**Product**
A solar-powered floating robot that weeds flooded rice paddies by itself, with no herbicide.

**Who needs it**
A farm machinery company will sell it under its own name through its dealers. Their customers are rice growers who want to cut spraying and hand weeding. Dealers set it up, store it and repair it with hand tools.

**What it must do**
- Keep weed seedlings from growing in the first weeks after planting, without uprooting young rice.
- Steer itself over the field, turn at the banks and report to the grower.
- Work in water 50 to 100 mm deep over soft mud. The grower sets the working depth in the field without tools, to within 10 mm of the mud.
- Cover 1,000 m² in 40 minutes.
- Cover 0.5 ha on a clear day on sunlight alone, with mains charging for dull weeks.

**Limits**
- Outline: at most 1,450 × 1,000 mm, to lie in a small farm truck.
- Mass: at most 20 kg, carried by two people in gloves.
- Supply: 14.8 V nominal, the dealers' battery class; at most 65 W in steady work.
- Protection: IP65 for everything electrical. Whatever works under water must stay tight there.
- Climate: full sun, air up to 35 °C, with the battery still taking charge.

**Rough handling**
- 100 N sideways on any upright part of the frame.
- 50 N down where the antennas are mounted.
- A jam of 0.8 N m at any driven shaft.

None of these may do damage.

**Volume and cost**
- 500 a year.
- A middle-priced product: cost matters, but a leak or a breakdown in the short weeding season costs the dealer more.

**Open**
Layout, materials, processes and suppliers are the designer's choice.

## Design

**Clouding the water**

Weed seedlings need light. Tines or brushes would have to follow the rice rows; stirred mud shades the whole field and leaves rooted rice alone. So the propulsion should also stir.

A propeller in 50 mm of water, kept 10 mm off the mud, could be only 40 mm across, and weed winds round it. Paddle wheels push well but churn the surface. A long helical screw lying along the raft does both jobs, and can run partly out of the water. I use two, 70 mm across and 360 mm long, 310 mm apart. They are of opposite hand and turn opposite ways, so their side forces cancel. A speed difference steers, and no rudder is needed.

**Speed and torque**

1,000 m² in 40 minutes over a 0.9 m swath needs 0.46 m/s. Four flights 60 mm apart give a lead of 240 mm. At 300 rpm that is 1.2 m/s without slip; if half is lost, 0.6 m/s remains.

Water drag on the hull is about ½ × 1,000 × 0.9 × 0.026 × 0.6² = 4 N. Each gearmotor gives 0.6 N m rated, so two screws at 50% efficiency push 2 × 0.6 × 2π / 0.24 × 0.5 = 16 N. The rest is for stalks and mud.

**A ring that floats in 50 mm**

I size the float for 18.4 kg, my estimate from adding up the pieces. On about 0.7 m² of bottom that draws 26 mm. Two pontoons of equal area would each be 1,450 × 240 mm. They need cross-beams, and their open bow lets rice into the screws. A closed ring, 1,300 × 900 × 80 mm with a fully rounded rim, pushes the plants under instead.

The ring is two identical HDPE halves, rotationally moulded with a 2.5 mm skin. One mould of half the size serves 1,000 mouldings a year. Each half is moulded round 20 brass inserts. A tunnel under each post ties the lower skin to the upper, and grooves stiffen the bottom. Each of the four handles has a 112 × 32 mm slot for a gloved hand.

**Setting the depth**

The drive unit hangs in the ring's opening on two stainless tubes, 10 mm across with a 2 mm wall. A clamp at each tube end slides on a post and is locked by a spring R-pin. Threaded spindles would set more finely, but all four would have to be turned equally in the mud. Twelve holes 10 mm apart put the screws' lowest point from 15 mm above the float's bottom to 95 mm below it, or 11 to 121 mm under water if the float still draws 26 mm. At the deepest settings the tub's own lift takes several millimetres off.

The unit weighs about 12 kg. Each end plate loads each tube with 29 N, 193 mm from the post: 5.6 N m on 85 mm³ is 66 MPa, a third of the steel's yield.

A push of 100 N at a post's top gives 12.4 N m at its lowest pin hole. There about 250 mm³ are left, so the stress is 50 MPa before any notch effect. PA6-GF30 bears that even wet, but the holes may more than double it, to about its wet strength. So the post must be made thicker before release, and tested wet.

HDPE grows about 3 mm between posts 826 mm apart for 30 °C. The clamps therefore slide 2 mm each way on the tubes. Each post can shift under its foot until the foot is tightened, which takes up moulding scatter.

**Motors in the dry**

A gearmotor in line with each screw would be 62 × 80 mm in section, snag plants and sit under water. I put both inside a tub and bring the drive down by toothed belt, with 18 teeth on each pulley and 145 mm between centres. A jam of 0.8 N m pulls the belt with 0.8 / 0.0143 = 56 N. Even at twice that, the shaft sees 43 MPa in bending at its 8 mm clip groove. The driver limits the motor to 2.8 A.

Each motor mount is clamped metal to metal on the rear plate, which takes its heat. It slides 2 mm each way to slip on and tension the belt.

The rotors are hollow PP mouldings, closed by welded noses. Hardened stainless stubs run in sealed 6900 bearings behind greased double-lip seals. The rear bearing takes thrust; the front stub slides as the plastic grows. The belt covers work submerged, so each lies on O-rings and breathes through a membrane.

**Frame and tub**

Two 10 mm plates of aluminium 6061-T6 hang on the tubes and carry bearings, antennas and stop button. They are laser cut and routed, which needs no tooling at 500 a year. Two bent rails join them. The tub between them is moulded in PP-GF30 with inserts in blind holes, so no frame screw enters the dry space. At the deepest setting the water stands 26 mm below the tub's lowest opening.

**Sun, battery and heat**

Steady work takes 2 × 18.8 W / 0.7 for the motors, 2 W in the drivers and about 5 W for control: 61 W. At 31 minutes per 1,000 m², 0.5 ha uses 158 Wh. A panel of 660 × 520 mm gives about 50 W when hot, or 250 Wh in five hours of full sun. The 13 Ah pack stores 192 Wh. A panel over the whole raft would weigh 4.4 kg instead of 1.3 and push the raft past 20 kg.

The panel is taped to an aluminium lid with 1 mm acrylic foam, which gives as the two grow unequally. Foam 10 mm thick under the lid keeps its heat from the battery. The tub's floor rises to touch the pack, so heat leaves towards the shaded water.

**Finding the way**

The satellite antenna must see past the panel, so a 4 mm aluminium arm carries it and the mobile antenna ahead. A 50 N push there gives 9.6 N m at the arm's screws, or 63 MPa across their holes. The screws lie only 5 mm from the edge on which the arm levers, so two of them share about 2 kN.

The controller also has a gyro compass. Antenna leads enter through sealed sockets in the front wall, the stop button's lead through a gland in the rear wall. All other leads stay inside and end in keyed plugs on their boards. Those to the front wall run round the battery, so that it lifts out.

**Assembly and service**

1. Melt the inserts into the tub; fit the switch, sockets, lamps, vent and gland.
2. Add rails, rear plate and gearmotors, hang the screws, then add the front plate.
3. Fit belts, covers and the arms for antennas and stop button.
4. Lower in the boards on their plate, then the battery. Its plug goes in last.
5. Fit tubes and clamps, then draw the lid down on its gasket.
6. Join the float, lower the drive unit onto the posts, push in four pins and tighten the feet.

Opening the lid means lifting the drive unit off first, because six of its screws are turned from below. I accept that for a lid pulled down evenly.

**Check against the brief**

- Outline: met, 1,300 × 900 mm against 1,450 × 1,000 mm.
- Mass: not shown yet. The estimated 18.4 kg is only 8% under the limit of 20 kg; to be weighed, and the handles tried in gloves.
- Water 50 to 100 mm, within 10 mm of the mud, no tools: the setting is met by calculation. The screws reach 41 mm down in 50 mm of water and 91 mm in 100 mm. Whatever the exact draught, holes 10 mm apart always offer one that is close enough. In the shallowest water 29 mm of each screw stands out, so the thrust there is to be tested.
- 1,000 m² in 40 minutes: 31 minutes without turns or overlap, if slip is half and the mud clouds the full 0.9 m; to be tested.
- 0.5 ha on sunlight: 158 Wh against 250 Wh; to be tested.
- Mains charging: met, through a capped socket. It wants a 20 V adaptor, as the full pack stands at 16.8 V; one of 19 V may charge slowly.
- 14.8 V and 65 W: 61 W at rated torque; to be tested. A double jam briefly draws 88 W, control included.
- IP65 and tightness under water: to be tested. The tub's rim has 18 notches plugged by foam tongues, the weakest place in its seal. If they leak, the rim must be moulded without them.
- 35 °C air: to be tested. I estimate the pack 9 °C above the air, so 44 °C, and it refuses charge over 45 °C. The panel then still feeds the motors, but the need would be missed: the foam under the lid would have to be thicker, or the pack one that charges hotter. Full sun also calls for UV-stabilised plastics, which I haven't specified yet.
- Hand loads and jam: not met yet, as the posts must first be made thicker; then to be tested. Shaft and arm hold by calculation; the posts' pin holes and the rails' end tabs are the weak spots. Bending in the tabs and in the posts' feet has still to be worked out.
- Weeding, unharmed rice, steering and reporting: to be tested in a field.
- Hand-tool service: met, as boards, battery, belts and rotors are held by screws and clips, with the lid's drawback.
- Cost: not costed; moulds and parts must be priced before release.

The power switch sits under the panel's edge, about 120 mm from a screw, so it can't serve as an emergency stop. A red stop button therefore stands on a yellow arm of its own behind the panel, about 300 mm from the screws and 10 mm higher than the panel. It drops a relay that feeds both motors, and after its release the controller waits for a new start. A blow of 100 N on it gives 16 N m at the arm's screws, or 106 MPa across their holes, under half the alloy's yield. How fast the screws run down is to be tested.

design.py (build123d, millimetres) builds the pieces and their assembly, and ends with product, the parts list, where each made piece names the folder of its shop programs. Its other words: bodies: what moves as one, the first standing still; joins: how the copies of a body hold; joints: a tree, each at 0 in the pose drawn; stops: copies that meet at the end of a range; couples: gears, screws, belts and cables; cables: drawn only; order: each copy with the way it comes from, and how far; show: about six seconds of the product at work; bends: pressed aside as the other moves; digs: goes into the ground; yearly: how many are made in a year; spec: the ratings, loads, sizes and flows of such a product; drives: what moves each axis; balances: it walks, flies, swims or balances. Part 1 of 3:

FILE: design.py
"""Aigamo Robo: a solar raft that weeds rice paddies with two helical screws. +x is the front, the antenna end."""
import functools
import math

from build123d import *


# ---------------------------------------------------------------- float (its origin: on the seam, at half height)
FLOAT_L, FLOAT_W, FLOAT_H, FLOAT_R = 1300, 900, 80, 100
FLOAT_WALL = 2.5
SEAM_GAP, RIM_R, LEG_END_R = 2, 39.5, 44
OPEN_X, OPEN_Y, OPEN_R = 268, 262, 42
COVER_SCALLOP, CORNER_SCALLOP = (258, 155, 42, 18), (222, 243, 40, 14)  # x, y, radius, edge radius
DECK_X, DECK_Y, DECK_R, DECK_DEPTH, DECK_SLOPE = 492, 312, 46, 12, 25
DECK_WAIST_Y, DECK_WAIST_X, DECK_START, DECK_BLEND, DECK_EDGE_R = 296, (265, 325), 95, 90, (4, 6)
RAMP_W, RAMP_TOP_X, RAMP_ANGLE = 226, 482, 3.5
GRIP_X, GRIP_L, GRIP_Y, GRIP_R, GRIP_EDGE_R, GRIP_T = 240, 186, 342, 24, 14, 38
SLOT_L, SLOT_W, SLOT_Y, SLOT_R = 112, 32, 394, 14
TUNNEL_R, TUNNEL_DRAFT, UNDER_EDGE_R = 14, 8, 6  # a tunnel under each foot ties the two skins together
KEEL_X, KEEL_Y, KEEL_L, KEEL_W, KEEL_DEPTH = 475, (-320, -160, 0, 160, 320), 230, 20, 10  # grooves stiffen the bottom
JOINT_L, JOINT_W, JOINT_T, JOINT_R, JOINT_Y, JOINT_SEAT = 228, 82, 3, 8, 361, 2
JOINT_HOLES = [(s * x, y) for s in (-1, 1) for x in (38, 97) for y in (-26, 26)]
STUD_X, STUD_Y, CORNER_X, CORNER_Y = 527, 190, 580, 380
NUT_FLATS, NUT_L, NUT_THREAD, NUT_GROOVE, NUT_GROOVES_AT = 8, 13, 11.5, (7, 2), (4.5, 9)  # hexagon inserts M5, moulded in: the skin grows round them
DRAIN_D = 4
SEAL_WASHER_D, SEAL_WASHER_T = 22, 2
DECK_Z = FLOAT_H / 2 - DECK_DEPTH

# ---------------------------------------------------------------- posts, clamps and hanger tubes
POST_X, TUBE_Y = 413, 238
FOOT_L, FOOT_W, FOOT_R, SOLE_T, FOOT_H, FOOT_WALL = 116, 96, 8, 3, 7, 2.5
FOOT_HOLES = [(x, y) for x in (-48, 48) for y in (-38, 38)]
FOOT_SLOT, FOOT_STEP, FOOT_LEDGE, SOLE_DRAIN = (46, 21), (54, 9, 1.2), 4, (14, 1.5)
FOOT_BOSS, FOOT_HOLE_TRAVEL, FOOT_WASHER_T = 10, 2, 1  # the screw holes are slots that point at the post, for the float's shrinkage
FLANGE_L, FLANGE_W, FLANGE_T, FLANGE_R, FLANGE_LAND, FOOT_RIB = 84, 40, 4, 2, 6, 2  # the post's flange lies in a pocket under its foot
POST_SHIFT, FOOT_NIP = (6, 2.5), 0.3  # a post shifts so far each way in x and y, until its foot, which stands clear of the sole, is drawn down on the flange
POST_D, POST_H, POST_ROOT_R = 16, 153, 1.5
POST_BORE = 10
STEP, STEP_COUNT, FIRST_STEP, PIN_HOLE = 10, 12, 29, 3
STEP_SET = 9  # the hole that the pin is in, counted from 0
SLEEVE_D, SLEEVE_H, SLEEVE_BORE, GROOVE_D, GROOVE_W = 24, 32, 16.3, 22.4, 3
SOCKET_D, SOCKET_BORE, SOCKET_REACH, SOCKET_FLOOR, CLAMP_SCREW_AT, CLAMP_BOSS = 17, 10.2, 48, 12, 33, 9
TUBE_D, TUBE_WALL, TUBE_HOLE = 10, 2, 10.2
TUBE_SLIDE = 2  # the screw lies in a slot of its clamp, which slides so far each way on the tube as the float grows in the sun
TUBE_L = 2 * (POST_X - SOCKET_FLOOR - TUBE_SLIDE) - 1
R_PIN_WIRE, R_PIN_LOOP, R_PIN_TIP, R_PIN_FLARE, R_PIN_PRESS = 2.5, 11, 40, 40, 0.4  # R-clip like DIN 11024
STOP_D, STOP_BORE, STOP_L, STOP_EARS, STOP_SLIT, STOP_SCREW_UP, STOP_TAIL = 18, 10.1, 10, 9.5, 1.5, 13, (12, 3.5)
DRAFT, STOCK = 0.6, 0.25  # of the mouldings; left in cored seats that are then cut true

# ---------------------------------------------------------------- drive unit (its origin: in the middle, level with the tubes)
SCREW_Y, SCREW_Z, MOTOR_Z = 155, -160, -15
PLATE_X, PLATE_T, PLATE_W, PLATE_TOP, PLATE_BOTTOM, PLATE_R, PLATE_CHAMFER = 215, 10, 505, 11, -80, 10, 1
FRONT_LEG_W, REAR_LEG_W, LEG_BOTTOM, LEG_ROOT_R = 28, 44, -182, 5
WINDOWS, WINDOW_TOP, WINDOW_H, WINDOW_R = [(-75, 50), (0, 84), (75, 50)], -2, 55, 7  # middle, width
POCKET_DEPTH, POCKET_R = 7.5, 6  # lightening pockets on the inner faces
SIDE_POCKETS = [(s * 213, -34, 18, 78) for s in (-1, 1)] + [(0, -68, 208, 13)]  # x, y, width, height
FRONT_POCKETS = SIDE_POCKETS + [(s * 156, -34, 64, 78) for s in (-1, 1)]
REAR_POCKETS = SIDE_POCKETS + [(s * SCREW_Y, -83, 32, 34) for s in (-1, 1)]
LEG_SCREWS_Z, COVER_TOP_SCREW_Z, END_SCREWS_Z = (-109, -135), -60, (-6, -26, -62)
CBORE_D, CBORE_DEPTH, TUB_SCREW_HOLE = 9, 2.5, 5  # wide holes take up the scatter of the moulded tub
SHAFT_HOLE, SHAFT_RECESS, MOTOR_HOLE = 17, 3, 16
M3_CLEAR, M4_CLEAR, M5_CLEAR = 3.4, 4.5, 5.5
BLIND_THREAD, BLIND_DRILL, M4_CORE = 7.2, 8.3, 3.3  # M4, blind so that no water follows the screws
INSERT_D, INSERT_L, INSERT_HEAD, INSERT_HOLE_DEPTH = 5.6, 8.2, (7.1, 0.8), 9.4  # headed heat-set inserts M4, on whose heads the metal bears
HEX_STANDOFF, STANDOFF_SINK = 12, 6.5  # M4 standoffs carry lid and covers; those that clamp the bearing holders are sunk into the legs

TUB_Y, TUB_TOP, TUB_BOTTOM, TUB_R, TUB_KNEE_R = 220, 21, -102, 16, 10
TUB_WALL, PAD_W = 2.2, 13
SIDE_KNEE, FLOOR_Y, END_KNEE, FLOOR_X = -57, 192, -82, 195
TUB_BAY_W, TUB_BAY_DEPTH = 110, 5  # the middle of each end wall stands back
SIDE_RIBS, RIB_T, RIB_DEPTH = (46, 74, 101, 156), 1.4, (4, 10)
SIDE_NOTCHES, FRONT_NOTCHES, NOTCH_W, NOTCH_DEPTH = (0, 55, -55, 110, -110, 165, -165), (82, -82, 160, -160), 9, 11
FLOOR_RIBS_X, FLOOR_RIBS_Y = (-120, 0), (-60, 60)
PLINTH, PLINTH_R, PLINTH_EDGE_R, PLINTH_DRAFT = (112, 316), 6, 1.1, 3  # the floor rises under the battery, which sheds its heat through it to the shade over the water
FENCE_L, FENCE_H, FENCE_PLAY = 80, 6, 1  # a rib at each end of the battery
FLOOR_BOSSES = [(x, s * y) for x, y in ((-170, 100), (-30, 136), (30, 136)) for s in (-1, 1)]
BOSS_D, BOSS_PILOT, BOSS_DEPTH, BOSS_CORE = 8.5, 3.3, 9.5, (4.4, 12)  # cored from below
STRAP_BOSS_D, STRAP_BOSS_CORE = 11, (6.8, 13)  # with inserts for the battery's straps
PILLAR, PILLAR_TOP, LID_PILLAR_TOP = 12, 1, 19  # square pillars on the walls, cored from outside between their inserts
END_PILLARS_Y, BARE_PILLARS_Y, SIDE_PILLAR_X = (-196, -116, 116, 196), (-66, 66), 140
DIMPLE = (18, -36, 6, 0.6)  # in the side wall: place along it, height, size, depth
SEAMS_X, SEAMS_Z, SEAM_W, SEAM_DEPTH = (-47, 28), (-55, 17), 1, 0.4  # two lines down the same wall
RAIL_Z, RAIL_H, RAIL_T, RAIL_FLANGE = -26, 56, 1.5, 11.5
RAIL_TAB_W, RAIL_TAB_KNEE, RAIL_TAB_H, RAIL_TAB_TIP = 44, 13, 31, 16
TAB_HOLES, TAB_SPARE_HOLES = [(10, 15), (10, -15), (25, 0)], [(10, 7.5), (10, -7.5)]  # from the tub's side, and from the rail's middle
RAIL_WINDOWS, RAIL_WINDOW_H, RAIL_WINDOW_R = [(-196, -150), (-104, -8), (10, 27), (35, 116), (160, 204)], 30, 3
RAIL_SCREW_PITCH, RAIL_SLOT, RAIL_SIGHT_HOLE = 30, 7, 6
CLINCH_M4, CLINCH_M3 = 5.4, 4.2
GASKET_T, GASKET_SQUEEZE, GASKET_IN, GASKET_OUT, GASKET_SKIRT, TONGUE_PRESS = 5.5, 2, 5, 5, 3, 1.5  # soft closed-cell foam, 25 kPa as squeezed
LID_T, LID_SIDE_H, LID_SIDE_L, LID_SCREW_Z = 1.5, 21, 420, 12
LID_PLAY, LID_SCREW_HOLE = 0.3, 5.5
LID_X, LID_END_H, LID_END_L = 322, 8, 452  # the lid runs on under the panel's ends and backs them
LID_Y = TUB_Y + HEX_STANDOFF + LID_PLAY + LID_T
LID_TOP = TUB_TOP + GASKET_T - GASKET_SQUEEZE + LID_T
DRAW_Y, LID_STOP_D = 218, 7.1  # six screws come up through the end plates and draw the lid down, until its clinched stops stand on them
DRAW_X, LID_STOP_L = PLATE_X + PLATE_T / 2, LID_TOP - PLATE_TOP
GASKET_Z = TUB_TOP - GASKET_SQUEEZE  # the rim sinks into the gasket
LINER, LINER_R = (400, 410, 10), 10  # foam under the lid keeps the panel's heat from the battery
PANEL_L, PANEL_W, PANEL_T, PANEL_HOLE, PANEL_HOLE_IN = 660, 520, 3, 5, 9
TAPE_L, TAPE_W, TAPE_T, TAPES_Y = 636, 19, 1, (-216, -72, 72, 216)  # acrylic foam tape bonds the panel, and gives as the lid and it grow unequally
COLLAR_W = 12  # a closed ring of the same tape seals the lid's opening
PANEL_Z = LID_TOP + TAPE_T
JBOX, JBOX_SOCKET, JBOX_ROOM = (40, 60, 14), (10, 5), 4  # the junction box hangs through the lid into the dry
PANEL_PAD, PANEL_PAD_Y, PAD_R = (14, PANEL_Z - PLATE_TOP, PLATE_T), 235, 2
ARM_W, ARM_T, ARM_ROOT, ARM_TIP, ARM_R, ARM_SCREW_Y = 70, 4, 213, 421, 8, 20
GNSS_X, GNSS_D, GNSS_H, LTE_X, LTE_BLADE, LTE_ANGLE, CLIP_X = 377, 50, 19, 411, (135, 22, 6), 32, 300
BUTTON_X, BUTTON_TIP, BUTTON_NECK = 380, 405, 12  # the stop button stands on a like arm at the rear, clear of the panel and far from the screws
ANTENNA_STUD, ANTENNA_STUD_L, ANTENNA_HOLE, LTE_BASE = 12, 12, 12.2, 16  # M12 x 1.5: hole and nut pass the SMA plug on the lead

# fittings in the tub's wall: place along the wall, height, hole
SWITCH, SOCKET = (182, RAIL_Z, 19.25), (-25, RAIL_Z, 16.25)
SIDE_LAMPS, FRONT_LAMP = [(62, RAIL_Z, 8.2), (88, RAIL_Z, 8.2)], (28, -35, 8.2)
VENT = (-26, -22, 12.2)
BUTTON_GLAND, GLAND_L = (22, -34, 12.2), 18  # for the stop button's lead
ANTENNA_SOCKETS = [(-12, -30, 6.5), (12, -30, 6.5)]  # SMA
SMA_THREAD, SMA_L, SMA_TAIL, SMA_PLUG_AT, SMA_PLUG_L = 6.35, 10, 12, 5, 24

# ---------------------------------------------------------------- screw drives
ROTOR_L, CORE_D, ROTOR_D, FLIGHTS, FLIGHT_PITCH, FLIGHT_RUNOUT = 360, 46, 70, 4, 60, 24
FLIGHT_ROOT, FLIGHT_TIP, ROTOR_BORE = 4.2, 3.2, 42.4
NOSE_L, NOSE_D, NOSE_SPIGOT, NOSE_WALL, HUB_D, HUB_TOP, HUB_DEPTH, CROSS_PIN_AT = 11, 34, 6, 2.4, 20, 18, 24, 14.5
NOSE_RIBS, NOSE_RIB_T = 6, 1.6
WELD_SHEAR, WELD_DEPTH = 0.4, 2.5  # shear joint for an ultrasonic weld: the spigot's oversize a side, and its length; the rest centres it
CROSS_PIN_D = 3  # spring pin ISO 8752
STUB_D, JOURNAL_D, SHAFT_FIT, FLAT_DEPTH, FLAT_L, CENTRE_DEPTH = 14, 10, 0.02, 0.5, 12, 2  # hardened and ground for the seals
SHOULDER_D, JOURNAL_TIP_D, LEAD_ANGLE = 12, 8.5, 30  # lead-ins for the seals' lips as in ISO 6194; the shoulder meets only the inner ring
CLIP_GROOVE_D, CLIP_GROOVE_W = 8, 1.1  # for an E-clip DIN 6799
BEARING_D, BEARING_W, BEARING_SEAT = 22, 6, 21.92  # 6900-2RS
SEAL_D, SEAL_W, SEAL_GAP = 20, 5, 2  # radial seals with two lips and grease between them; each stands clear of its bearing
WASHER_D, WASHER_T, WASHER_ROOM = 28, 3, 2  # closed-cell foam between holder and leg
HOLDER_D, HOLDER_L, HOLDER_WALL, HOLDER_WEB, HOLDER_HOLE, STRAP_W, STRAP_T, STRAP_TOP = 38, 22, 2.4, 2, 15.4, 24, 8, 58
HOLDER_BOSS, HOLDER_TIE, PILOT_D, SPIGOT_FIT, SPIGOT_L = 11.5, 5, 11, 0.05, 1.5
PILOT_RELIEF, LEAD_IN = 1, 0.3  # the lower pilot locates a holder; the upper is a slot, and only clocks it
SPIGOT_D = PILOT_D - SPIGOT_FIT
COVER_WELL, COVER_FLOOR, COVER_DRAIN = 10, 3, (5, 3)
COVER_SLEEVE = 6  # a steel sleeve in each well's floor takes the screw's load
COVER_BOTTOM = LEG_BOTTOM + PLATE_CHAMFER
BELT_COVER = (REAR_LEG_W - 2 * PLATE_CHAMFER, PLATE_TOP - PLATE_CHAMFER, 29, 14, 3)  # width, top, depth, edge radius, wall
GRASS_COVER = (FRONT_LEG_W - 2 * PLATE_CHAMFER, -34, 23, 12, 2.2)
COVER_RING_IN, COVER_RING_CORD, COVER_RING_DEPTH = 2, 2, 1.5  # an O-ring 130 x 2 lies in a groove of the rear plate, so far inside the belt cover's rim
WELL_RING_BORE, WELL_RING_DEPTH = 10, 1.15  # and a small one under each of its wells
COVER_VENT_Z, COVER_VENT_D, VENT_PATCH = -38, 3, (10, 0.3)  # a membrane vents the belt's case above the deepest waterline
FOAM_T, FOAM_ROOM = 3, 2  # closed-cell foam round the tub's windows, as cut and as squeezed
GEARHEAD_W, GEARHEAD_H, GEARHEAD_T, GEARHEAD_TOP, GEARHEAD_R = 62, 80, 20, 19, 5
GEARHEAD_HOLES, GEARHEAD_CBORE = [(x, y) for x in (-25.5, 25.5) for y in (13, -55)], 6
GEARHEAD_PILOT, GEARHEAD_PILOT_L = 16, 4
MOTOR_D, MOTOR_L, MOTOR_DROP = 44, 66, 30
MOUNT_T, MOUNT_FLANGE, MOUNT_BOSS, MOUNT_BOSS_DROP, MOUNT_SEAL_SEAT = 10, 6, 46, 7, 5.3
MOUNT_HOLES, MOUNT_SLOT, BELT_TAKE_UP = [(x, -19.5) for x in (-5.5, 5.5)], 5, 2  # the mount slides each way to tension the belt
RING_BORE, RING_CORD, RING_GROOVE, RING_DEPTH = 38, 1.5, 2.5, 1.2  # O-ring between mount and plate
TUB_WINDOW, WINDOW_SEAL_W, WINDOW_SEAL_GROOVE = 52, 5, 6  # the mount's boss reaches through the tub's wall
GEARHEAD_X = PLATE_X - MOUNT_T
TEETH, BELT_PITCH, BELT_W, BELT_BACK, TOOTH_H = 18, 5, 10, 1.5, 1.9  # S5M, 380 long
PULLEY_D, PULLEY_FLANGE, PULLEY_FACE, PULLEY_HUB, PULLEY_L, SET_SCREW_AT = 27.7, 33, 11, 22, 21, 17
PULLEY_GAP = 3
PULLEY_X = PLATE_X + PLATE_T + PULLEY_GAP
SHAFT_END = PULLEY_X + PULLEY_L + 1
STUB_START = ROTOR_L / 2 + HUB_TOP - HUB_DEPTH + 0.5

# ---------------------------------------------------------------- electrics
TRAY_TOP, TRAY_T, TRAY_REAR, TRAY_FRONT, TRAY_Y, TRAY_R = -77, 1.2, -183, 62, 146, 6
TRAY_WAIST, TRAY_NOTCH = (-118, 129), (14, 24)  # cut back for the motors, and for the feet of the battery's straps
TRAY_WINDOWS = [(-121, 0, 80, 100), (0, 0, 56, 52)]
BATTERY_X, BATTERY = 123, (118, 292, 25)
BATTERY_SOCKET_AT, BATTERY_SOCKET = (-40, 36), (9, 16, 6)
BATTERY_STRAP_Y, BATTERY_STRAP_W, BATTERY_STRAP_T, BATTERY_STRAP_FOOT = 100, 20, 2, 13
BATTERY_PAD, BATTERY_PAD_SQUEEZE = (100, 20, 6), 2
BATTERY_STRAP_SPAN, BATTERY_STRAP_H = BATTERY[0] + 1, BATTERY[2] + BATTERY_PAD[2] - BATTERY_PAD_SQUEEZE
BATTERY_SCREW_X = BATTERY_STRAP_SPAN / 2 + BATTERY_STRAP_FOOT - 4.5
STRAP_SCREWS = [(BATTERY_X + k * BATTERY_SCREW_X, s * BATTERY_STRAP_Y) for s in (-1, 1) for k in (-1, 1)]
BOARD_T, BOARD_HOLE, BOARD_R, STANDOFF_L, HOOD_T, HOOD_GAP, NOTCH_R = 1.6, 3.2, 2, 8, 0.8, 0.6, 3
BOARD_Z = TRAY_TOP - TRAY_T + STANDOFF_L
# each box: middle, hood, board, holes, spacer, and notches in the hood's sides (side, place, width, height)
CHARGER = dict(at=[(-121, 0)], hood=(128, 150), board=(122, 144), holes=[(x, y) for x in (-55, 55) for y in (-66, 66)], spacer=50,
               notches=[("-x", -22, 12, 51), ("-x", 22, 12, 51), ("+x", 44, 30, 42), ("+x", -44, 30, 42), ("+y", -36, 12, 42), ("-y", -36, 12, 42)])
DRIVER = dict(at=[(-94, -103), (-94, 103)], hood=(62, 50), board=(58, 46), holes=[(-24.5, 18.5), (-24.5, -18.5), (11.5, 18.5)], spacer=30,
              notches=[("-x", 0, 12, 17), ("+x", 0, 40, 17)])
CONTROLLER = dict(at=[(0, 0)], hood=(98, 94), board=(94, 90), holes=[(x, y) for x in (-42, 42) for y in (-40, 40)], spacer=10,
                  notches=[("+y", -22, 17, 14), ("-y", -22, 17, 14), ("+y", 18, 13, 14), ("-y", 18, 17, 14), ("+x", -13, 34, 14)])
# sockets, on their boards
CHARGER_PLUGS = dict(battery=(40, 36), panel=(-40, -22), switch=(40, -37), mains=(40, -51), right=(-36, -54), left=(-36, 54), logic=(40, 51), stop=(-40, 22))
DRIVER_PLUGS = dict(power=(-29, 0), phases=(29, 14.5), halls=(29, 1.5), control=(29, -13))
CONTROLLER_PLUGS = dict(left=(-22, 45), right=(-22, -45), logic=(18, 45), lamps=(18, -45), lte=(42, -26), gnss=(42, 0))

TUBE_Z = ROTOR_D / 2 - SCREW_Z  # the screws touch the floor
FLOAT_Z = TUBE_Z - (DECK_Z + SOLE_T + FIRST_STEP + STEP_SET * STEP)
SLOPE = math.tan(math.radians(DRAFT))
BASE = (Align.CENTER, Align.CENTER, Align.MIN)
HANGING = (Align.CENTER, Align.CENTER, Align.MAX)


# ================================================================ sketches and places
def outline(corners):
    """A face through corners (x, y) or (x, y, radius)."""
    with BuildSketch() as sketch:
        Polygon(*[c[:2] for c in corners], align=None)
        for x, y, *radius in corners:
            if radius:
                fillet(sketch.vertices().sort_by_distance((x, y, 0))[0], radius[0])
    face = sketch.face()
    return face if face.normal_at().Z > 0 else -face


def about_x(corners):
    return corners + [(x, -y, *r) for x, y, *r in reversed(corners)]


def about_y(corners):
    return corners + [(-x, y, *r) for x, y, *r in reversed(corners)]


def spin(corners, mode=Mode.ADD):
    """Revolves corners (radius, z) about z."""
    revolve(Plane.XZ * outline(corners), Axis.Z, mode=mode)


def hexagon(flats, z0, z1, mode=Mode.ADD):
    with BuildSketch(Plane.XY.offset(z0)) as sketch:
        RegularPolygon(flats / 2, 6, major_radius=False)
    extrude(sketch.sketch, amount=z1 - z0, mode=mode)


def channel(width, height, t):
    """Section of a U bent from sheet, outside sizes, inner radius t."""
    w = width / 2
    return outline(about_y([(w, 0, 2 * t), (w, height), (w - t, height), (w - t, t, t)]))


def facing(at, out=(0, 0, 1)):
    """A place whose z points out, and whose y points up if z is level."""
    across = Vector(0, 0, 1).cross(Vector(out))
    return Location(Plane(at, across.normalized() if across.length > 0.5 else (1, 0, 0), out))


def on_wall(wall, along, z):
    """A place on the tub's drafted wall, from outside."""
    lean = (TUB_TOP - z) * SLOPE
    if wall == "side":
        return facing((along, lean - TUB_Y, z), (0, -1, -SLOPE))
    s = 1 if wall == "front" else -1
    return facing((s * (PLATE_X - TUB_BAY_DEPTH - lean), along, z), (s, 0, -SLOPE))


FITTINGS = [("side", *f) for f in (SWITCH, SOCKET, *SIDE_LAMPS)] + [("front", *f) for f in (FRONT_LAMP, *ANTENNA_SOCKETS)] + [("rear", *f) for f in (VENT, BUTTON_GLAND)]
END_SCREWS = [(y, z) for y in END_PILLARS_Y for z in END_SCREWS_Z]
RAIL_SCREWS_Z = (RAIL_Z + RAIL_SCREW_PITCH / 2, RAIL_Z - RAIL_SCREW_PITCH / 2)
RAIL_SCREWS = [(x, z) for x in (-SIDE_PILLAR_X, 0, SIDE_PILLAR_X) for z in RAIL_SCREWS_Z]
LID_SCREWS = [(x, LID_SCREW_Z) for x in (-SIDE_PILLAR_X, SIDE_PILLAR_X)]
TAB_SCREWS, TAB_SPARES = ([(s * (TUB_Y + y), RAIL_Z + z) for s in (-1, 1) for y, z in holes] for holes in (TAB_HOLES, TAB_SPARE_HOLES))
# each pillar: its place on the wall, its top, the heights of its inserts, and the knee where the bilge begins
PILLARS = ([(facing((s * PLATE_X, y, 0), (s, 0, 0)), PILLAR_TOP, heights, END_KNEE) for s in (-1, 1) for ys, heights in ((END_PILLARS_Y, END_SCREWS_Z), (BARE_PILLARS_Y, ())) for y in ys]
           + [(facing((x, s * TUB_Y, 0), (0, s, 0)), LID_PILLAR_TOP, (LID_SCREW_Z, *RAIL_SCREWS_Z), SIDE_KNEE) for s in (-1, 1) for x, _ in LID_SCREWS]
           + [(facing((0, s * TUB_Y, 0), (0, s, 0)), PILLAR_TOP, RAIL_SCREWS_Z, SIDE_KNEE) for s in (-1, 1)])
TUB_INSERTS = [place * Pos(0, z) for place, _, heights, _ in PILLARS for z in heights]
STRAP_INSERTS = [Pos(x, y, TRAY_TOP) for x, y in STRAP_SCREWS]
LID_STOPS = [(k * DRAW_X, y) for k in (1, -1) for y in (-DRAW_Y, 0, DRAW_Y)]
MOUNT_AXES = [(s * SCREW_Y, MOTOR_Z - MOUNT_BOSS_DROP) for s in (-1, 1)]
MOUNT_SCREWS = [(s * SCREW_Y + x, MOTOR_Z + y) for s in (-1, 1) for x, y in MOUNT_HOLES]
TUB_WINDOWS = [facing((-PLATE_X, y, z), (-1, 0, 0)) for y, z in MOUNT_AXES]
FITTING_HOLES = [(on_wall(wall, along, z), d) for wall, along, z, d in FITTINGS]
FOOT_NUTS = [(POST_X + x, s * TUBE_Y + y, DECK_Z) for s in (-1, 1) for x, y in FOOT_HOLES]
JOINT_NUTS = [(x, s * JOINT_Y + y, FLOAT_H / 2 - JOINT_SEAT) for s in (-1, 1) for x, y in JOINT_HOLES if x > 0]
STUD_NUTS = [(STUD_X, s * STUD_Y, FLOAT_H / 2) for s in (-1, 1)]
DRAIN_NUTS = [(CORNER_X, s * CORNER_Y, FLOAT_H / 2) for s in (-1, 1)]
BLIND_NUTS = FOOT_NUTS + JOINT_NUTS + STUD_NUTS


# ================================================================ float
@functools.cache
def float_body(d=0.0):
    """One half as a solid, d inside its skin."""
    top, end, side = FLOAT_H / 2 - d, SEAM_GAP / 2 + d, FLOAT_W / 2 - d
    plan = outline(about_x([(OPEN_X + d, OPEN_Y + d, OPEN_R + d), (end, OPEN_Y + d, LEG_END_R - d), (end, side, LEG_END_R - d), (FLOAT_L / 2 - d, side, FLOAT_R - d)]))
    e = d * math.tan(math.radians(45 - DECK_SLOPE / 2))  # the same, at the foot of a sloped wall
    with BuildPart() as deck:
        floor = outline(about_x([(DECK_X + e, DECK_Y + e, DECK_R + e), (DECK_WAIST_X[1], DECK_Y + e, DECK_BLEND + e), (DECK_WAIST_X[0], DECK_WAIST_Y + e, DECK_BLEND - e),
                                 (DECK_START - e, DECK_WAIST_Y + e, 20 + e), (DECK_START - e, OPEN_Y / 2)]))
        extrude(Pos(0, 0, DECK_Z - d) * floor, amount=2 * DECK_DEPTH, taper=-DECK_SLOPE)
        fillet(deck.edges().group_by(Axis.Z)[0], DECK_EDGE_R[0] + d)
    with BuildPart() as ramp:  # drains the deck into the opening
        with BuildSketch(Plane((RAMP_TOP_X, 0, DECK_Z - d), (0, 1, 0), Vector(1, 0, 0).rotate(Axis.Y, -RAMP_ANGLE))):
            add(outline(about_y([(RAMP_W / 2 + e, 0, DECK_EDGE_R[0] + d), (RAMP_W / 2 + e + 2 * DECK_DEPTH * math.tan(math.radians(DECK_SLOPE)), 2 * DECK_DEPTH)])))
        extrude(amount=OPEN_X - DECK_X)
        extrude(ramp.faces().sort_by(Axis.X)[-1], amount=3)
    with BuildPart() as handle:
        with Locations((GRIP_X, (side - 2 + GRIP_Y - 20 + d) / 2)):
            Box(GRIP_L + 70, side - 2 - GRIP_Y + 20 - d, GRIP_T - 2 * d)
        fillet(handle.edges().filter_by(Axis.X), GRIP_T / 2 - 0.5 - d)
        with BuildSketch(), Locations((GRIP_X, SLOT_Y)):
            RectangleRounded(SLOT_L + 2 * d, SLOT_W + 2 * d, SLOT_R + d)
        extrude(amount=GRIP_T, both=True, mode=Mode.SUBTRACT)
        fillet(handle.edges(Select.NEW), GRIP_T / 2 - 2 - d)
    with BuildPart() as tunnel:  # carries a foot's load down to the water
        waist, flare = TUNNEL_R + d, FLOAT_H * math.tan(math.radians(TUNNEL_DRAFT))
        spin([(0, -FLOAT_H), (waist + flare, -FLOAT_H), (waist, 0), (waist + flare, FLOAT_H), (0, FLOAT_H)])
    with BuildPart() as groove:
        with BuildSketch(Plane.XY.offset(KEEL_DEPTH + d - FLOAT_H / 2)):
            SlotOverall(KEEL_L + 2 * e, KEEL_W + 2 * e)
        extrude(amount=-2 * KEEL_DEPTH, taper=-DECK_SLOPE)
        fillet(groove.edges().group_by(Axis.Z)[-1], DECK_EDGE_R[0] + d)
    with BuildPart() as body:
        extrude(plan, amount=top, both=True)
        fillet(body.edges().filter_by(Plane.XY), RIM_R - d)
        for s in (-1, 1):
            with BuildSketch(), Locations((GRIP_X, s * FLOAT_W / 2)):
                RectangleRounded(GRIP_L + 2 * d, FLOAT_W - 2 * (GRIP_Y - d), GRIP_R + d)
            extrude(amount=FLOAT_H, both=True, mode=Mode.SUBTRACT)
            fillet(body.edges(Select.NEW), GRIP_EDGE_R - d)
            for x, y, radius, edge in (COVER_SCALLOP, CORNER_SCALLOP):
                with Locations((x, s * y)):
                    Cylinder(radius + d, 2 * FLOAT_H, mode=Mode.SUBTRACT)
                fillet(body.edges(Select.NEW), edge - d)
        add(deck.part, mode=Mode.SUBTRACT)
        fillet(body.edges(Select.NEW), DECK_EDGE_R[1] - d)
        add(ramp.part, mode=Mode.SUBTRACT)
        for grip in (handle.part, handle.part.mirror(Plane.XZ)):
            add(grip)
            fillet(body.edges(Select.NEW), DECK_EDGE_R[0] + d)
        with BuildSketch(Plane.XY.offset(top - JOINT_SEAT)), Locations((0, JOINT_Y), (0, -JOINT_Y)):
            RectangleRounded(JOINT_L + 3 + d, JOINT_W + 3 + d, JOINT_R + 1.5)
        extrude(amount=2 * JOINT_SEAT, taper=-45, mode=Mode.SUBTRACT)
        with Locations([(POST_X, s * TUBE_Y) for s in (-1, 1)]):
            add(tunnel.part, mode=Mode.SUBTRACT)
        fillet(body.edges(Select.NEW), UNDER_EDGE_R - d)
        with Locations([(KEEL_X, y) for y in KEEL_Y]):
            add(groove.part, mode=Mode.SUBTRACT)
        fillet(body.edges(Select.NEW), UNDER_EDGE_R - d)
    return body.part


@functools.cache
def nut_body():
    """The outside of a float insert. The hexagon keeps it from turning, and the skin in its grooves keeps it in."""
    root, width = NUT_GROOVE
    with BuildPart() as nut:
        hexagon(NUT_FLATS, -NUT_L, 0)
        with BuildSketch(*[Plane.XY.offset(-z) for z in NUT_GROOVES_AT]):
            Circle(NUT_FLATS)
            Circle(root / 2, mode=Mode.SUBTRACT)
        extrude(amount=width, mode=Mode.SUBTRACT)
    return nut.part


def make_float_half():
    boss, depth = 0.54 * NUT_FLATS + FLOAT_WALL, NUT_L + FLOAT_WALL
    with BuildPart() as skin:  # grows round each insert
        spin([(0, -depth), (boss, -depth, FLOAT_WALL + 0.5), (boss, -FLOAT_WALL - 3), (boss + 0.2, -FLOAT_WALL - 1), (boss + 1, -FLOAT_WALL), (boss + 1, -1), (0, -1)])
    with BuildPart() as half:
        add(float_body())
        add(float_body(FLOAT_WALL), mode=Mode.SUBTRACT)
        with Locations(BLIND_NUTS + DRAIN_NUTS):
            add(skin.part)
            add(nut_body(), mode=Mode.SUBTRACT)
        with Locations(DRAIN_NUTS):
            Hole(DRAIN_D / 2, depth=depth + 1)
    return half.part


def make_joint_plate():
    with BuildPart() as plate:
        with BuildSketch():
            RectangleRounded(JOINT_L, JOINT_W, JOINT_R)
            with Locations(JOINT_HOLES):
                SlotOverall(M5_CLEAR + 1.5, M5_CLEAR, mode=Mode.SUBTRACT)
            Circle(M5_CLEAR / 2, mode=Mode.SUBTRACT)
        extrude(amount=JOINT_T)
    return plate.part


# ================================================================ height setting
def foot_slots(width):
    with BuildSketch() as slots:
        for x, y in FOOT_HOLES:
            with Locations((x, y)):
                SlotCenterToCenter(FOOT_HOLE_TRAVEL, width, rotation=math.degrees(math.atan(y / x)))
    return slots.sketch


def flange_pocket(more=0.0):
    with BuildSketch() as pocket:
        RectangleRounded(FLANGE_L + 2 * (POST_SHIFT[0] + more), FLANGE_W + 2 * (POST_SHIFT[1] + more), FLANGE_R + more)
    return pocket.sketch


def make_foot_sole():
    width, depth = SOLE_DRAIN
    with BuildPart() as sole:
        with BuildSketch():
            RectangleRounded(FOOT_L, FOOT_W, FOOT_R)
            add(foot_slots(M5_CLEAR), mode=Mode.SUBTRACT)
        extrude(amount=SOLE_T)
        with BuildSketch(Plane.XY.offset(SOLE_T)):  # drains
            with Locations((-FOOT_L / 2, 0), (FOOT_L / 2, 0), (0, -FOOT_W / 2), (0, FOOT_W / 2)):
                RectangleRounded(width, width, 2)
        extrude(amount=-depth, mode=Mode.SUBTRACT)
    return sole.part


def make_post_foot():
    """A clamp plate that lies on the post's flange; z = 0 is the sole's top."""
    step_l, step_w, step_depth = FOOT_STEP
    under, hollow = Plane.XY.offset(FOOT_NIP), FLANGE_T - FOOT_NIP
    with BuildPart() as foot:
        with BuildSketch(under):
            RectangleRounded(FOOT_L, FOOT_W, FOOT_R)
        extrude(amount=FOOT_H - FOOT_NIP, taper=3)
        fillet(foot.edges().group_by(Axis.Z)[-1], 1.5)
        with BuildSketch(under):  # hollow, but for four bosses, their ribs and the pocket for the post's flange
            RectangleRounded(FOOT_L - 2 * FOOT_WALL, FOOT_W - 2 * FOOT_WALL, FOOT_R - FOOT_WALL)
        extrude(amount=hollow, taper=3, mode=Mode.SUBTRACT)
        extrude(Pos(0, 0, FLANGE_T) * foot_slots(FOOT_BOSS + 0.3), amount=-hollow, taper=2)
        for x, y in FOOT_HOLES[:2]:
            with BuildSketch(Plane.XY.offset(FLANGE_T)):
                SlotCenterToCenter(2 * math.hypot(x, y), FOOT_RIB, rotation=math.degrees(math.atan(y / x)))
            extrude(amount=-hollow, taper=2)
        extrude(Pos(0, 0, FLANGE_T) * flange_pocket(FOOT_RIB), amount=-hollow, taper=2)
        extrude(under * flange_pocket(), amount=hollow, taper=2, mode=Mode.SUBTRACT)
        with BuildSketch(Plane.XY.offset(FLANGE_T)):
            SlotOverall(*FOOT_SLOT)
        extrude(amount=FOOT_H - FLANGE_T, mode=Mode.SUBTRACT)
        chamfer(foot.edges(Select.LAST).group_by(Axis.Z)[0], POST_ROOT_R)  # clears the post's root
        with BuildSketch(Plane.XY.offset(FOOT_H)):
            with GridLocations(FOOT_L, 0, 2, 1):
                RectangleRounded(2 * step_w, step_l, 2)
            with GridLocations(0, FOOT_W, 1, 2):
                Rectangle(FOOT_L, 2 * FOOT_LEDGE)
        extrude(amount=-step_depth, mode=Mode.SUBTRACT)
        extrude(foot_slots(M5_CLEAR), amount=FOOT_H, taper=-DRAFT, mode=Mode.SUBTRACT)
    return foot.part


def two_way_bore(d, z0, z1):
    """Section of a bore that two cores form, d across at its ends."""
    return [(0, z0), (d / 2, z0), (d / 2 - SLOPE * (z1 - z0) / 2, (z0 + z1) / 2), (d / 2, z1), (0, z1)]


def make_post():
    with BuildPart() as post:
        corner = FLANGE_L / 2 - SLOPE * FLANGE_W / 2
        extrude(outline(about_y([(corner, -FLANGE_W / 2, FLANGE_R), (FLANGE_L / 2, 0), (corner, FLANGE_W / 2, FLANGE_R)])), amount=FLANGE_T)
        roof = outline(about_y([(FLANGE_W, 0), (FLANGE_W, FLANGE_T - SLOPE * (FLANGE_W - FLANGE_LAND / 2)), (FLANGE_LAND / 2, FLANGE_T)]))
        extrude(Plane.YZ * roof, amount=FLANGE_L, both=True, mode=Mode.INTERSECT)
        root = FLANGE_T - 0.2
        spin([(0, 0), (POST_D / 2 + 2, 0), (POST_D / 2 + 2, root), (POST_D / 2, root, POST_ROOT_R), (POST_D / 2, POST_H), (0, POST_H)])
        chamfer(post.edges().sort_by(Axis.Z)[-1], 0.8)
        spin(two_way_bore(POST_BORE, 0, POST_H), Mode.SUBTRACT)
        with BuildSketch(Plane.XZ), Locations([(0, FIRST_STEP + k * STEP) for k in range(STEP_COUNT)]):
            Circle(PIN_HOLE / 2)
        extrude(amount=POST_D, both=True, mode=Mode.SUBTRACT)
    return post.part


SLEEVE_MOUTH = SLEEVE_BORE + SLOPE * SLEEVE_H


def clamp_slot(width):
    with BuildSketch() as slot, Locations((-CLAMP_SCREW_AT, 0)):
        SlotCenterToCenter(2 * TUBE_SLIDE, width)
    return slot.sketch


def make_height_clamp():
    """The sleeve slides on the post; the socket, toward -x, takes the tube."""
    top, groove = SLEEVE_H / 2, GROOVE_W / 2
    with BuildPart() as clamp:
        spin([(0, -top), (SLEEVE_D / 2, -top, 1), (SLEEVE_D / 2, -groove - 0.5), (GROOVE_D / 2, -groove), (GROOVE_D / 2, groove), (SLEEVE_D / 2, groove + 0.5), (SLEEVE_D / 2, top, 1), (0, top)])
        with Locations(facing((0, 0, 0), (-1, 0, 0))):
            Cylinder(SOCKET_D / 2, SOCKET_REACH, align=BASE)
        extrude(clamp_slot(CLAMP_BOSS), amount=(SOCKET_D + 1) / 2, both=True)
        extrude(clamp_slot(M4_CLEAR), amount=(SOCKET_D + 1) / 2, both=True, taper=-DRAFT, mode=Mode.SUBTRACT)
        spin(two_way_bore(SLEEVE_MOUTH, -top, top), Mode.SUBTRACT)
        with Locations(facing((-SOCKET_FLOOR, 0, 0), (-1, 0, 0))):
            Cone(SOCKET_BORE / 2, SOCKET_BORE / 2 + SLOPE * (SOCKET_REACH - SOCKET_FLOOR), SOCKET_REACH - SOCKET_FLOOR, align=BASE, mode=Mode.SUBTRACT)
        Cylinder(PIN_HOLE / 2, 2 * SLEEVE_D, rotation=(90, 0, 0), mode=Mode.SUBTRACT)
    return clamp.part


def make_hanger_tube():
    with BuildPart() as tube:
        with BuildSketch(Plane.YZ):
            Circle(TUBE_D / 2)
            Circle(TUBE_D / 2 - TUBE_WALL, mode=Mode.SUBTRACT)
        extrude(amount=TUBE_L / 2, both=True)
        with GridLocations(2 * (POST_X - CLAMP_SCREW_AT), 0, 2, 1):
            Cylinder(M4_CLEAR / 2, 2 * TUBE_D, mode=Mode.SUBTRACT)
    return tube.part


STOP_REACH = (TAB_SCREWS[-1][0] - TUBE_Y, -TAB_SCREWS[-1][1])  # the tail reaches the outer screw of the rail's tab
STOP_DROP, STOP_LEAN = math.hypot(*STOP_REACH), math.degrees(math.atan2(*STOP_REACH))


def stop_core():
    return Solid.make_cone(STOP_BORE / 2 - STOCK, STOP_BORE / 2 - STOCK - SLOPE * STOP_L, STOP_L)


def tube_stop_moulding():
    """A slit collar that holds an end plate on its tube."""
    tail_w, tail_t = STOP_TAIL
    with BuildPart() as stop:
        with BuildSketch():
            Circle(STOP_D / 2)
        extrude(amount=STOP_L, taper=DRAFT)
        with BuildSketch(), Locations((0, STOP_SCREW_UP - 3)):
            RectangleRounded(STOP_EARS, 15, 1.5)
        extrude(amount=STOP_L, taper=DRAFT)
        with BuildSketch(), Locations((0, -STOP_DROP / 2)):
            SlotCenterToCenter(STOP_DROP, tail_w, rotation=90)
        extrude(amount=tail_t, taper=2)
        with BuildSketch():
            with Locations((0, STOP_SCREW_UP)):
                Rectangle(STOP_SLIT, 2 * STOP_SCREW_UP)
        extrude(amount=STOP_L, taper=-DRAFT, mode=Mode.SUBTRACT)
        add(stop_core(), mode=Mode.SUBTRACT)
        with Locations((0, -STOP_DROP, tail_t)):
            Hole(M4_CLEAR / 2)
    return stop.part


def make_tube_stop():
    with BuildPart() as stop:
        add(tube_stop_moulding())
        Hole(STOP_BORE / 2)
        with Locations((0, STOP_SCREW_UP, STOP_L / 2)):
            Cylinder(M3_CLEAR / 2, STOP_D, rotation=(0, 90, 0), mode=Mode.SUBTRACT)
    return stop.part


# ================================================================ frame
def plate_blank(leg_w):
    """Outline of an end plate with its two legs and three windows."""
    with BuildSketch() as blank:
        add(outline(about_y([(SCREW_Y - leg_w / 2, PLATE_BOTTOM, LEG_ROOT_R), (SCREW_Y - leg_w / 2, LEG_BOTTOM + leg_w / 2), (SCREW_Y + leg_w / 2, LEG_BOTTOM + leg_w / 2),
                             (SCREW_Y + leg_w / 2, PLATE_BOTTOM, LEG_ROOT_R), (PLATE_W / 2, PLATE_BOTTOM, PLATE_R), (PLATE_W / 2, PLATE_TOP, PLATE_R)])))
        with Locations([(s * SCREW_Y, LEG_BOTTOM + leg_w / 2) for s in (-1, 1)]):
            Circle(leg_w / 2)
        for x, width in WINDOWS:
            with Locations((x, WINDOW_TOP - WINDOW_H / 2)):
                RectangleRounded(width, WINDOW_H, WINDOW_R, mode=Mode.SUBTRACT)
    return blank.face()


LEG_SCREWS = [(s * SCREW_Y, z) for s in (-1, 1) for z in LEG_SCREWS_Z]
SCREW_AXES, MOTOR_AXES, TUBE_AXES = ([(s * y, z) for s in (-1, 1)] for y, z in ((SCREW_Y, SCREW_Z), (SCREW_Y, MOTOR_Z), (TUBE_Y, 0)))
COVER_TOP_SCREWS = [(s * SCREW_Y, COVER_TOP_SCREW_Z) for s in (-1, 1)]
SLOT_PILOTS, ROUND_PILOTS = LEG_SCREWS[0::2], LEG_SCREWS[1::2]
DRAW_HOLES = [(s * DRAW_Y, PLATE_T / 2) for s in (-1, 0, 1)]  # upright; under the middle one, the same hole passes the key


def pilots():
    with BuildSketch() as sketch:
        with Locations(ROUND_PILOTS):
            Circle(PILOT_D / 2)
        with Locations(SLOT_PILOTS):
            SlotCenterToCenter(PILOT_RELIEF, PILOT_D, rotation=90)
    return sketch.sketch


def end_plate(leg_w, pockets):
    """What both end plates share; z = 0 lies against the tub."""
    with BuildPart() as plate:
        extrude(plate_blank(leg_w), amount=PLATE_T)
        chamfer(plate.faces().sort_by(Axis.Z)[-1].outer_wire().edges(), PLATE_CHAMFER)
        with BuildSketch():
            for x, y, width, height in pockets:
                with Locations((x, y)):
                    RectangleRounded(width, height, POCKET_R)
        extrude(amount=POCKET_DEPTH, mode=Mode.SUBTRACT)
        with Locations((0, 0, PLATE_T)):
            with Locations(END_SCREWS):
                CounterBoreHole(TUB_SCREW_HOLE / 2, CBORE_D / 2, CBORE_DEPTH)
            with Locations(LEG_SCREWS):
                CounterBoreHole(M4_CLEAR / 2, CBORE_D / 2, STANDOFF_SINK)
            with Locations(TAB_SCREWS):
                Hole(M4_CLEAR / 2)
            with Locations(TAB_SPARES):
                Hole(M3_CLEAR / 2)
            with Locations(TUBE_AXES):
                CounterSinkHole(TUBE_HOLE / 2, TUBE_HOLE / 2 + 0.5, counter_sink_angle=90)
        extrude(pilots(), amount=SPIGOT_L, mode=Mode.SUBTRACT)  # for the bearing holders
        chamfer(plate.edges(Select.LAST).group_by(Axis.Z)[0], LEAD_IN)
        with Locations([facing((x, PLATE_TOP, z), (0, 1, 0)) for x, z in DRAW_HOLES]):
            Hole(M4_CLEAR / 2)
        with Locations([facing((s * ARM_SCREW_Y, PLATE_TOP, PLATE_T / 2), (0, 1, 0)) for s in (-1, 1)]):  # for the plate's arm
            Hole(M4_CLEAR / 2, depth=PLATE_TOP - WINDOW_TOP + 1)
    return plate.part


def make_front_plate():
    with BuildPart() as plate:
        add(end_plate(FRONT_LEG_W, FRONT_POCKETS))
        with Locations(SCREW_AXES):
            Cylinder(SHAFT_HOLE / 2, SHAFT_RECESS, align=BASE, mode=Mode.SUBTRACT)
    return plate.part


MOUNT_GROOVES = [(RING_BORE + RING_GROOVE, RING_GROOVE, RING_DEPTH), (TUB_WINDOW + WINDOW_SEAL_W, WINDOW_SEAL_GROOVE, FOAM_ROOM)]  # mean diameter, width, depth
COVER_RING_W, COVER_RING_SPAN = BELT_COVER[0] - 2 * COVER_RING_IN, BELT_COVER[1] - COVER_BOTTOM - BELT_COVER[0]  # the cord's middle line: its width, and its straight runs
COVER_RING_MIDDLES = [(s * SCREW_Y, (BELT_COVER[1] + COVER_BOTTOM) / 2) for s in (-1, 1)]
WELL_RING_SEAT = WELL_RING_BORE + 2 * RING_CORD


def make_rear_plate():
    with BuildPart() as plate:
        add(end_plate(REAR_LEG_W, REAR_POCKETS))
        with Locations((0, 0, PLATE_T)):
            with Locations(SCREW_AXES):
                CounterBoreHole(SHAFT_HOLE / 2, SEAL_D / 2, SEAL_W)
                CounterSinkHole(SEAL_D / 2, SEAL_D / 2 + LEAD_IN, depth=1, counter_sink_angle=90)
            with Locations(LEG_SCREWS + COVER_TOP_SCREWS):
                Hole(WELL_RING_SEAT / 2, depth=WELL_RING_DEPTH)
            with Locations(MOTOR_AXES):
                Hole(MOTOR_HOLE / 2)
            with Locations(COVER_TOP_SCREWS):
                Hole(2)  # M4
        with BuildSketch(), Locations(MOUNT_SCREWS):
            SlotCenterToCenter(2 * BELT_TAKE_UP, MOUNT_SLOT, rotation=90)
        extrude(amount=PLATE_T, mode=Mode.SUBTRACT)
        for mean, width, depth in MOUNT_GROOVES:
            with BuildSketch(), Locations(MOUNT_AXES):
                Circle((mean + width) / 2)
                Circle((mean - width) / 2, mode=Mode.SUBTRACT)
            extrude(amount=depth, mode=Mode.SUBTRACT)
        with BuildSketch(Plane.XY.offset(PLATE_T)), Locations(COVER_RING_MIDDLES):
            SlotCenterToCenter(COVER_RING_SPAN, COVER_RING_W + RING_GROOVE, rotation=90)
            SlotCenterToCenter(COVER_RING_SPAN, COVER_RING_W - RING_GROOVE, rotation=90, mode=Mode.SUBTRACT)
        extrude(amount=-COVER_RING_DEPTH, mode=Mode.SUBTRACT)
    return plate.part


RAIL_FLANGE_L = 2 * PLATE_X - 8 * RAIL_T


def rail_openings():
    with BuildSketch() as openings:
        for x0, x1 in RAIL_WINDOWS:
            with Locations(((x0 + x1) / 2, 0)):
                RectangleRounded(x1 - x0, RAIL_WINDOW_H, RAIL_WINDOW_R)
        with GridLocations(SIDE_PILLAR_X, RAIL_SCREW_PITCH, 3, 2):
            SlotOverall(RAIL_SLOT, M4_CLEAR)
        with GridLocations(SIDE_PILLAR_X, 0, 3, 1):
            Circle(RAIL_SIGHT_HOLE / 2)
    return openings.sketch


def rail_tab():
    """Its x runs across the rail, its y away from the tub."""
    with BuildSketch() as tab:
        add(outline(about_y([(RAIL_TAB_W / 2, 0), (RAIL_TAB_W / 2, RAIL_TAB_KNEE, 3), (RAIL_TAB_TIP / 2, RAIL_TAB_H, 3)])))
        with Locations([(across, out) for out, across in TAB_HOLES]):
            Circle(CLINCH_M4 / 2, mode=Mode.SUBTRACT)
    return tab.sketch


def make_side_rail():
    """A channel with a tab at each end; z = 0 lies against the tub. Turned over, it suits the other side."""
    with BuildPart() as rail:
        extrude(Plane.XZ * channel(2 * PLATE_X, RAIL_TAB_H, RAIL_T), amount=RAIL_TAB_W / 2, both=True)
        extrude(Plane.YZ * rail_tab(), amount=PLATE_X, both=True, mode=Mode.INTERSECT)
        Box(2 * PLATE_X - 4 * RAIL_T, RAIL_H - 4 * RAIL_T, RAIL_T, align=BASE)
        extrude(Plane.YZ * channel(RAIL_H, RAIL_FLANGE, RAIL_T), amount=RAIL_FLANGE_L / 2, both=True)
        extrude(rail_openings(), amount=RAIL_T, mode=Mode.SUBTRACT)
    return rail.part

# ================================================================ tub and lid
def tub_rim(d=0.0):
    """Plan of the tub's rim, d inside its outer face."""
    x, bay = PLATE_X - d, TUB_BAY_W / 2 + 0.4 * d
    quarter = [(x - TUB_BAY_DEPTH, bay - TUB_BAY_DEPTH, 6 + d), (x, bay, 6 - d), (x, TUB_Y - d, TUB_R - d)]
    half = about_y(quarter)
    return outline(about_x(half))


@functools.cache
def tub_body(d=0.0):
    """The tub as a solid, d inside its skin: drafted walls, and a bilge that slopes to the floor."""
    def bilge(wall, knee, floor):
        lean = (wall - floor) / (knee - TUB_BOTTOM)
        shift = d * math.hypot(1, lean)
        return outline(about_y([(floor + lean * d - shift, TUB_BOTTOM + d), (wall + lean * (TUB_TOP - knee) - shift, TUB_TOP)]))

    with BuildPart() as body:
        extrude(Pos(0, 0, TUB_TOP) * tub_rim(d), amount=TUB_BOTTOM - TUB_TOP - 1)
        draft(body.faces().filter_by(Plane.XY, reverse=True), Plane.XY.offset(TUB_TOP), -DRAFT)
        if not d:  # upright seats for the plates and rails
            with BuildSketch(Plane.XY.offset(TUB_TOP)):
                pads = [(x, s * (TUB_Y - 1), PAD_W, 2) for s in (-1, 1) for x in (-SIDE_PILLAR_X, 0, SIDE_PILLAR_X)] + [(PLATE_X - 1, y, 2, PAD_W) for y in END_PILLARS_Y]
                pads += [(1 - PLATE_X, s * (END_PILLARS_Y[2] + END_PILLARS_Y[3]) / 2, 2, END_PILLARS_Y[3] - END_PILLARS_Y[2] + PAD_W) for s in (-1, 1)]
                for x, y, length, width in pads:
                    with Locations((x, y)):
                        Rectangle(length, width)
            extrude(amount=TUB_BOTTOM - TUB_TOP)
        extrude(Plane.YZ * bilge(TUB_Y, SIDE_KNEE, FLOOR_Y), amount=2 * PLATE_X, both=True, mode=Mode.INTERSECT)
        extrude(Plane.XZ * bilge(PLATE_X, END_KNEE, FLOOR_X), amount=2 * TUB_Y, both=True, mode=Mode.INTERSECT)
        fillet(body.faces().sort_by(Axis.Z)[0].edges(), TUB_KNEE_R - d)
    return body.part


@functools.cache
def tub_skin(d=0.0):
    """The same, with the floor raised under the battery."""
    with BuildPart() as plinth:
        with BuildSketch(Plane.XY.offset(TRAY_TOP - TUB_WALL + d)), Locations((BATTERY_X, 0)):
            RectangleRounded(PLINTH[0] + 2 * d, PLINTH[1] + 2 * d, PLINTH_R + d)
        extrude(amount=TUB_BOTTOM - TRAY_TOP, taper=-PLINTH_DRAFT)
        fillet(plinth.edges().group_by(Axis.Z)[-1], PLINTH_EDGE_R + d)
    with BuildPart() as skin:
        add(tub_body(d))
        add(plinth.part, mode=Mode.SUBTRACT)
        fillet(skin.edges(Select.NEW), PLINTH_EDGE_R + TUB_WALL - d)
    return skin.part


def notch(more=0.0):
    half = NOTCH_W / 2 + more
    return outline(about_y([(half - 0.5, -NOTCH_DEPTH - more, half - 1), (half + 0.5, 0)]))


NOTCHES = [facing((x, s * TUB_Y, TUB_TOP), (0, s, 0)) for s in (-1, 1) for x in SIDE_NOTCHES] + [facing((PLATE_X, y, TUB_TOP), (1, 0, 0)) for y in FRONT_NOTCHES]


def boss_cores():
    return [Pos(x, y, TUB_BOTTOM) * Solid.make_cone(size / 2, size / 2 - 0.2, depth) for places, (size, depth) in ((FLOOR_BOSSES, BOSS_CORE), (STRAP_SCREWS, STRAP_BOSS_CORE)) for x, y in places]


def notch_cutters():
    return [Solid.extrude(place * Pos(0, 0, TUB_WALL) * notch(), place.z_axis.direction * -3 * TUB_WALL) for place in NOTCHES]


def pillar_mouths():
    """The pockets in the pillars, as faces on the outside of the walls."""
    # The lowest of each runs out in the bilge, as a solid foot would void
    boss, mouths = INSERT_D / 2 + TUB_WALL, []
    for place, top, heights, knee in PILLARS:
        for upper, lower in zip([top - TUB_WALL] + [z - boss for z in heights], [z + boss for z in heights] + [knee - 1.6 * PILLAR]):
            if upper - lower > TUB_WALL:
                mouths.append(place * outline(about_y([(PILLAR / 2 - TUB_WALL, lower, 1.5), (PILLAR / 2 - TUB_WALL, upper, 1.5)])))
    return mouths


def pillar_cores():
    return [Solid.extrude_taper(mouth, mouth.normal_at() * (TUB_WALL - PILLAR), 1) for mouth in pillar_mouths()]


def insert_hole():
    head, height = INSERT_HEAD
    with BuildPart() as pin:
        spin([(0, -INSERT_HOLE_DEPTH), (INSERT_D / 2, -INSERT_HOLE_DEPTH), (INSERT_D / 2, -height), (head / 2, -height), (head / 2, 0), (0, 0)])
    return pin.part


def wall_marks():
    """The dimple and the two seams in the side wall."""
    (along, z, size, depth), (low, high) = DIMPLE, SEAMS_Z
    seam = Solid.extrude(outline(about_y([(SEAM_W / 2, 0), (SEAM_W / 2, high - low)])), (0, 0, 2 * SEAM_DEPTH))
    return ([on_wall("side", along, z) * Pos(0, 0, -depth) * Solid.make_cone(size / 2 - depth, size / 2 + depth, 2 * depth)]
            + [on_wall("side", x, low) * Pos(0, 0, -SEAM_DEPTH) * seam for x in SEAMS_X])


def tub_ribs():
    """Pillars and ribs on the walls, ribs on the floor, and the bosses for the equipment plate and the battery's straps."""
    tray = TRAY_TOP - TRAY_T
    with BuildPart() as rib:  # stands on a wall, which lies at y = 0
        with BuildSketch(Plane.XY.offset(TUB_TOP)):
            Rectangle(RIB_T - 0.4, 2 * (TUB_WALL + RIB_DEPTH[0]))
        with BuildSketch(Plane.XY.offset(END_KNEE)):
            Rectangle(RIB_T - 0.4 + 2 * SLOPE * (TUB_TOP - END_KNEE), 2 * (TUB_WALL + RIB_DEPTH[1]))
        loft(ruled=True)
    with BuildPart() as ribs:
        with Locations([(k * x, s * TUB_Y) for x in SIDE_RIBS for k in (-1, 1) for s in (-1, 1)]):
            add(rib.part)
        for place, top, _, _ in PILLARS:
            with BuildSketch(Plane(place.position + (0, 0, top), place.x_axis.direction, (0, 0, 1))):
                Rectangle(PILLAR, 2 * PILLAR)
            extrude(amount=TUB_BOTTOM - top, taper=-DRAFT)
        for places, length, width in (([(x, 0) for x in FLOOR_RIBS_X], RIB_T, 2 * TRAY_Y), ([((TRAY_REAR + BATTERY_X) / 2, y) for y in FLOOR_RIBS_Y], BATTERY_X - TRAY_REAR, RIB_T)):
            with BuildSketch(Plane.XY.offset(TUB_BOTTOM + 1)), Locations(places):
                Rectangle(length + 0.4, width + 0.4)
            extrude(amount=tray - TUB_BOTTOM - 1, taper=DRAFT)
        with BuildSketch(Plane.XY.offset(TRAY_TOP - 1)), Locations([(BATTERY_X, s * (BATTERY[1] / 2 + FENCE_PLAY + RIB_T / 2)) for s in (-1, 1)]):
            Rectangle(FENCE_L, RIB_T)
        extrude(amount=FENCE_H + 1, taper=DRAFT)
        for places, size, top in ((FLOOR_BOSSES, BOSS_D, tray), (STRAP_SCREWS, STRAP_BOSS_D, TRAY_TOP)):
            with Locations([(x, y, TUB_BOTTOM + 0.5) for x, y in places]):
                Cone(size / 2 + 0.28, size / 2, top - TUB_BOTTOM - 0.5, align=BASE)
        add(tub_skin(TUB_WALL / 2), mode=Mode.INTERSECT)
        with Locations([(x, y, tray) for x, y in FLOOR_BOSSES]):
            Hole(BOSS_PILOT / 2, depth=BOSS_DEPTH)
        with Locations(STRAP_INSERTS):
            add(insert_hole(), mode=Mode.SUBTRACT)
    return ribs.part


def make_tub():
    with BuildPart() as tub:
        add(tub_skin())
        add(tub_skin(TUB_WALL), mode=Mode.SUBTRACT)
        add(tub_ribs())
        add(boss_cores() + notch_cutters() + pillar_cores() + wall_marks(), mode=Mode.SUBTRACT)
        with Locations(TUB_INSERTS):
            add(insert_hole(), mode=Mode.SUBTRACT)
        with Locations(TUB_WINDOWS):
            Hole(TUB_WINDOW / 2, depth=2 * TUB_WALL)
        for place, size in FITTING_HOLES:
            with Locations(place):
                Hole(size / 2, depth=2 * TUB_WALL)
    return tub.part


def make_lid_gasket():
    """Lies on the tub's rim; a tongue is pressed into each notch."""
    with BuildPart() as gasket:
        extrude(Pos(0, 0, GASKET_Z - GASKET_SKIRT) * tub_rim(-GASKET_OUT), amount=GASKET_SKIRT + GASKET_T)
        extrude(Pos(0, 0, GASKET_Z) * tub_rim(), amount=-GASKET_SKIRT, mode=Mode.SUBTRACT)
        extrude(Pos(0, 0, GASKET_Z) * tub_rim(GASKET_IN), amount=GASKET_T, mode=Mode.SUBTRACT)
        for place in NOTCHES:
            extrude(place * notch(TONGUE_PRESS), amount=-GASKET_IN)
    return gasket.part


LID_OPENING = (JBOX[0] + JBOX_ROOM, JBOX[1] + JBOX_ROOM, PAD_R)
LID_SCREW_AT = LID_TOP - LID_SCREW_Z


def make_lid():
    """z = 0 is its top, to which the panel is bonded; the flanges point to +z."""
    with BuildPart() as lid:
        extrude(Plane.YZ * channel(2 * LID_Y, LID_SIDE_H, LID_T), amount=LID_SIDE_L / 2, both=True)
        extrude(Plane.XZ * channel(2 * LID_X, LID_END_H, LID_T), amount=LID_END_L / 2, both=True)
        with BuildSketch():
            RectangleRounded(*LID_OPENING)
            with Locations(LID_STOPS):
                Circle(LID_STOP_D / 2)
        extrude(amount=LID_T, mode=Mode.SUBTRACT)
        with BuildSketch(Plane.XZ), Locations([(x, LID_SCREW_AT) for x, _ in LID_SCREWS]):
            Circle(LID_SCREW_HOLE / 2)
        extrude(amount=LID_Y, both=True, mode=Mode.SUBTRACT)
    return lid.part
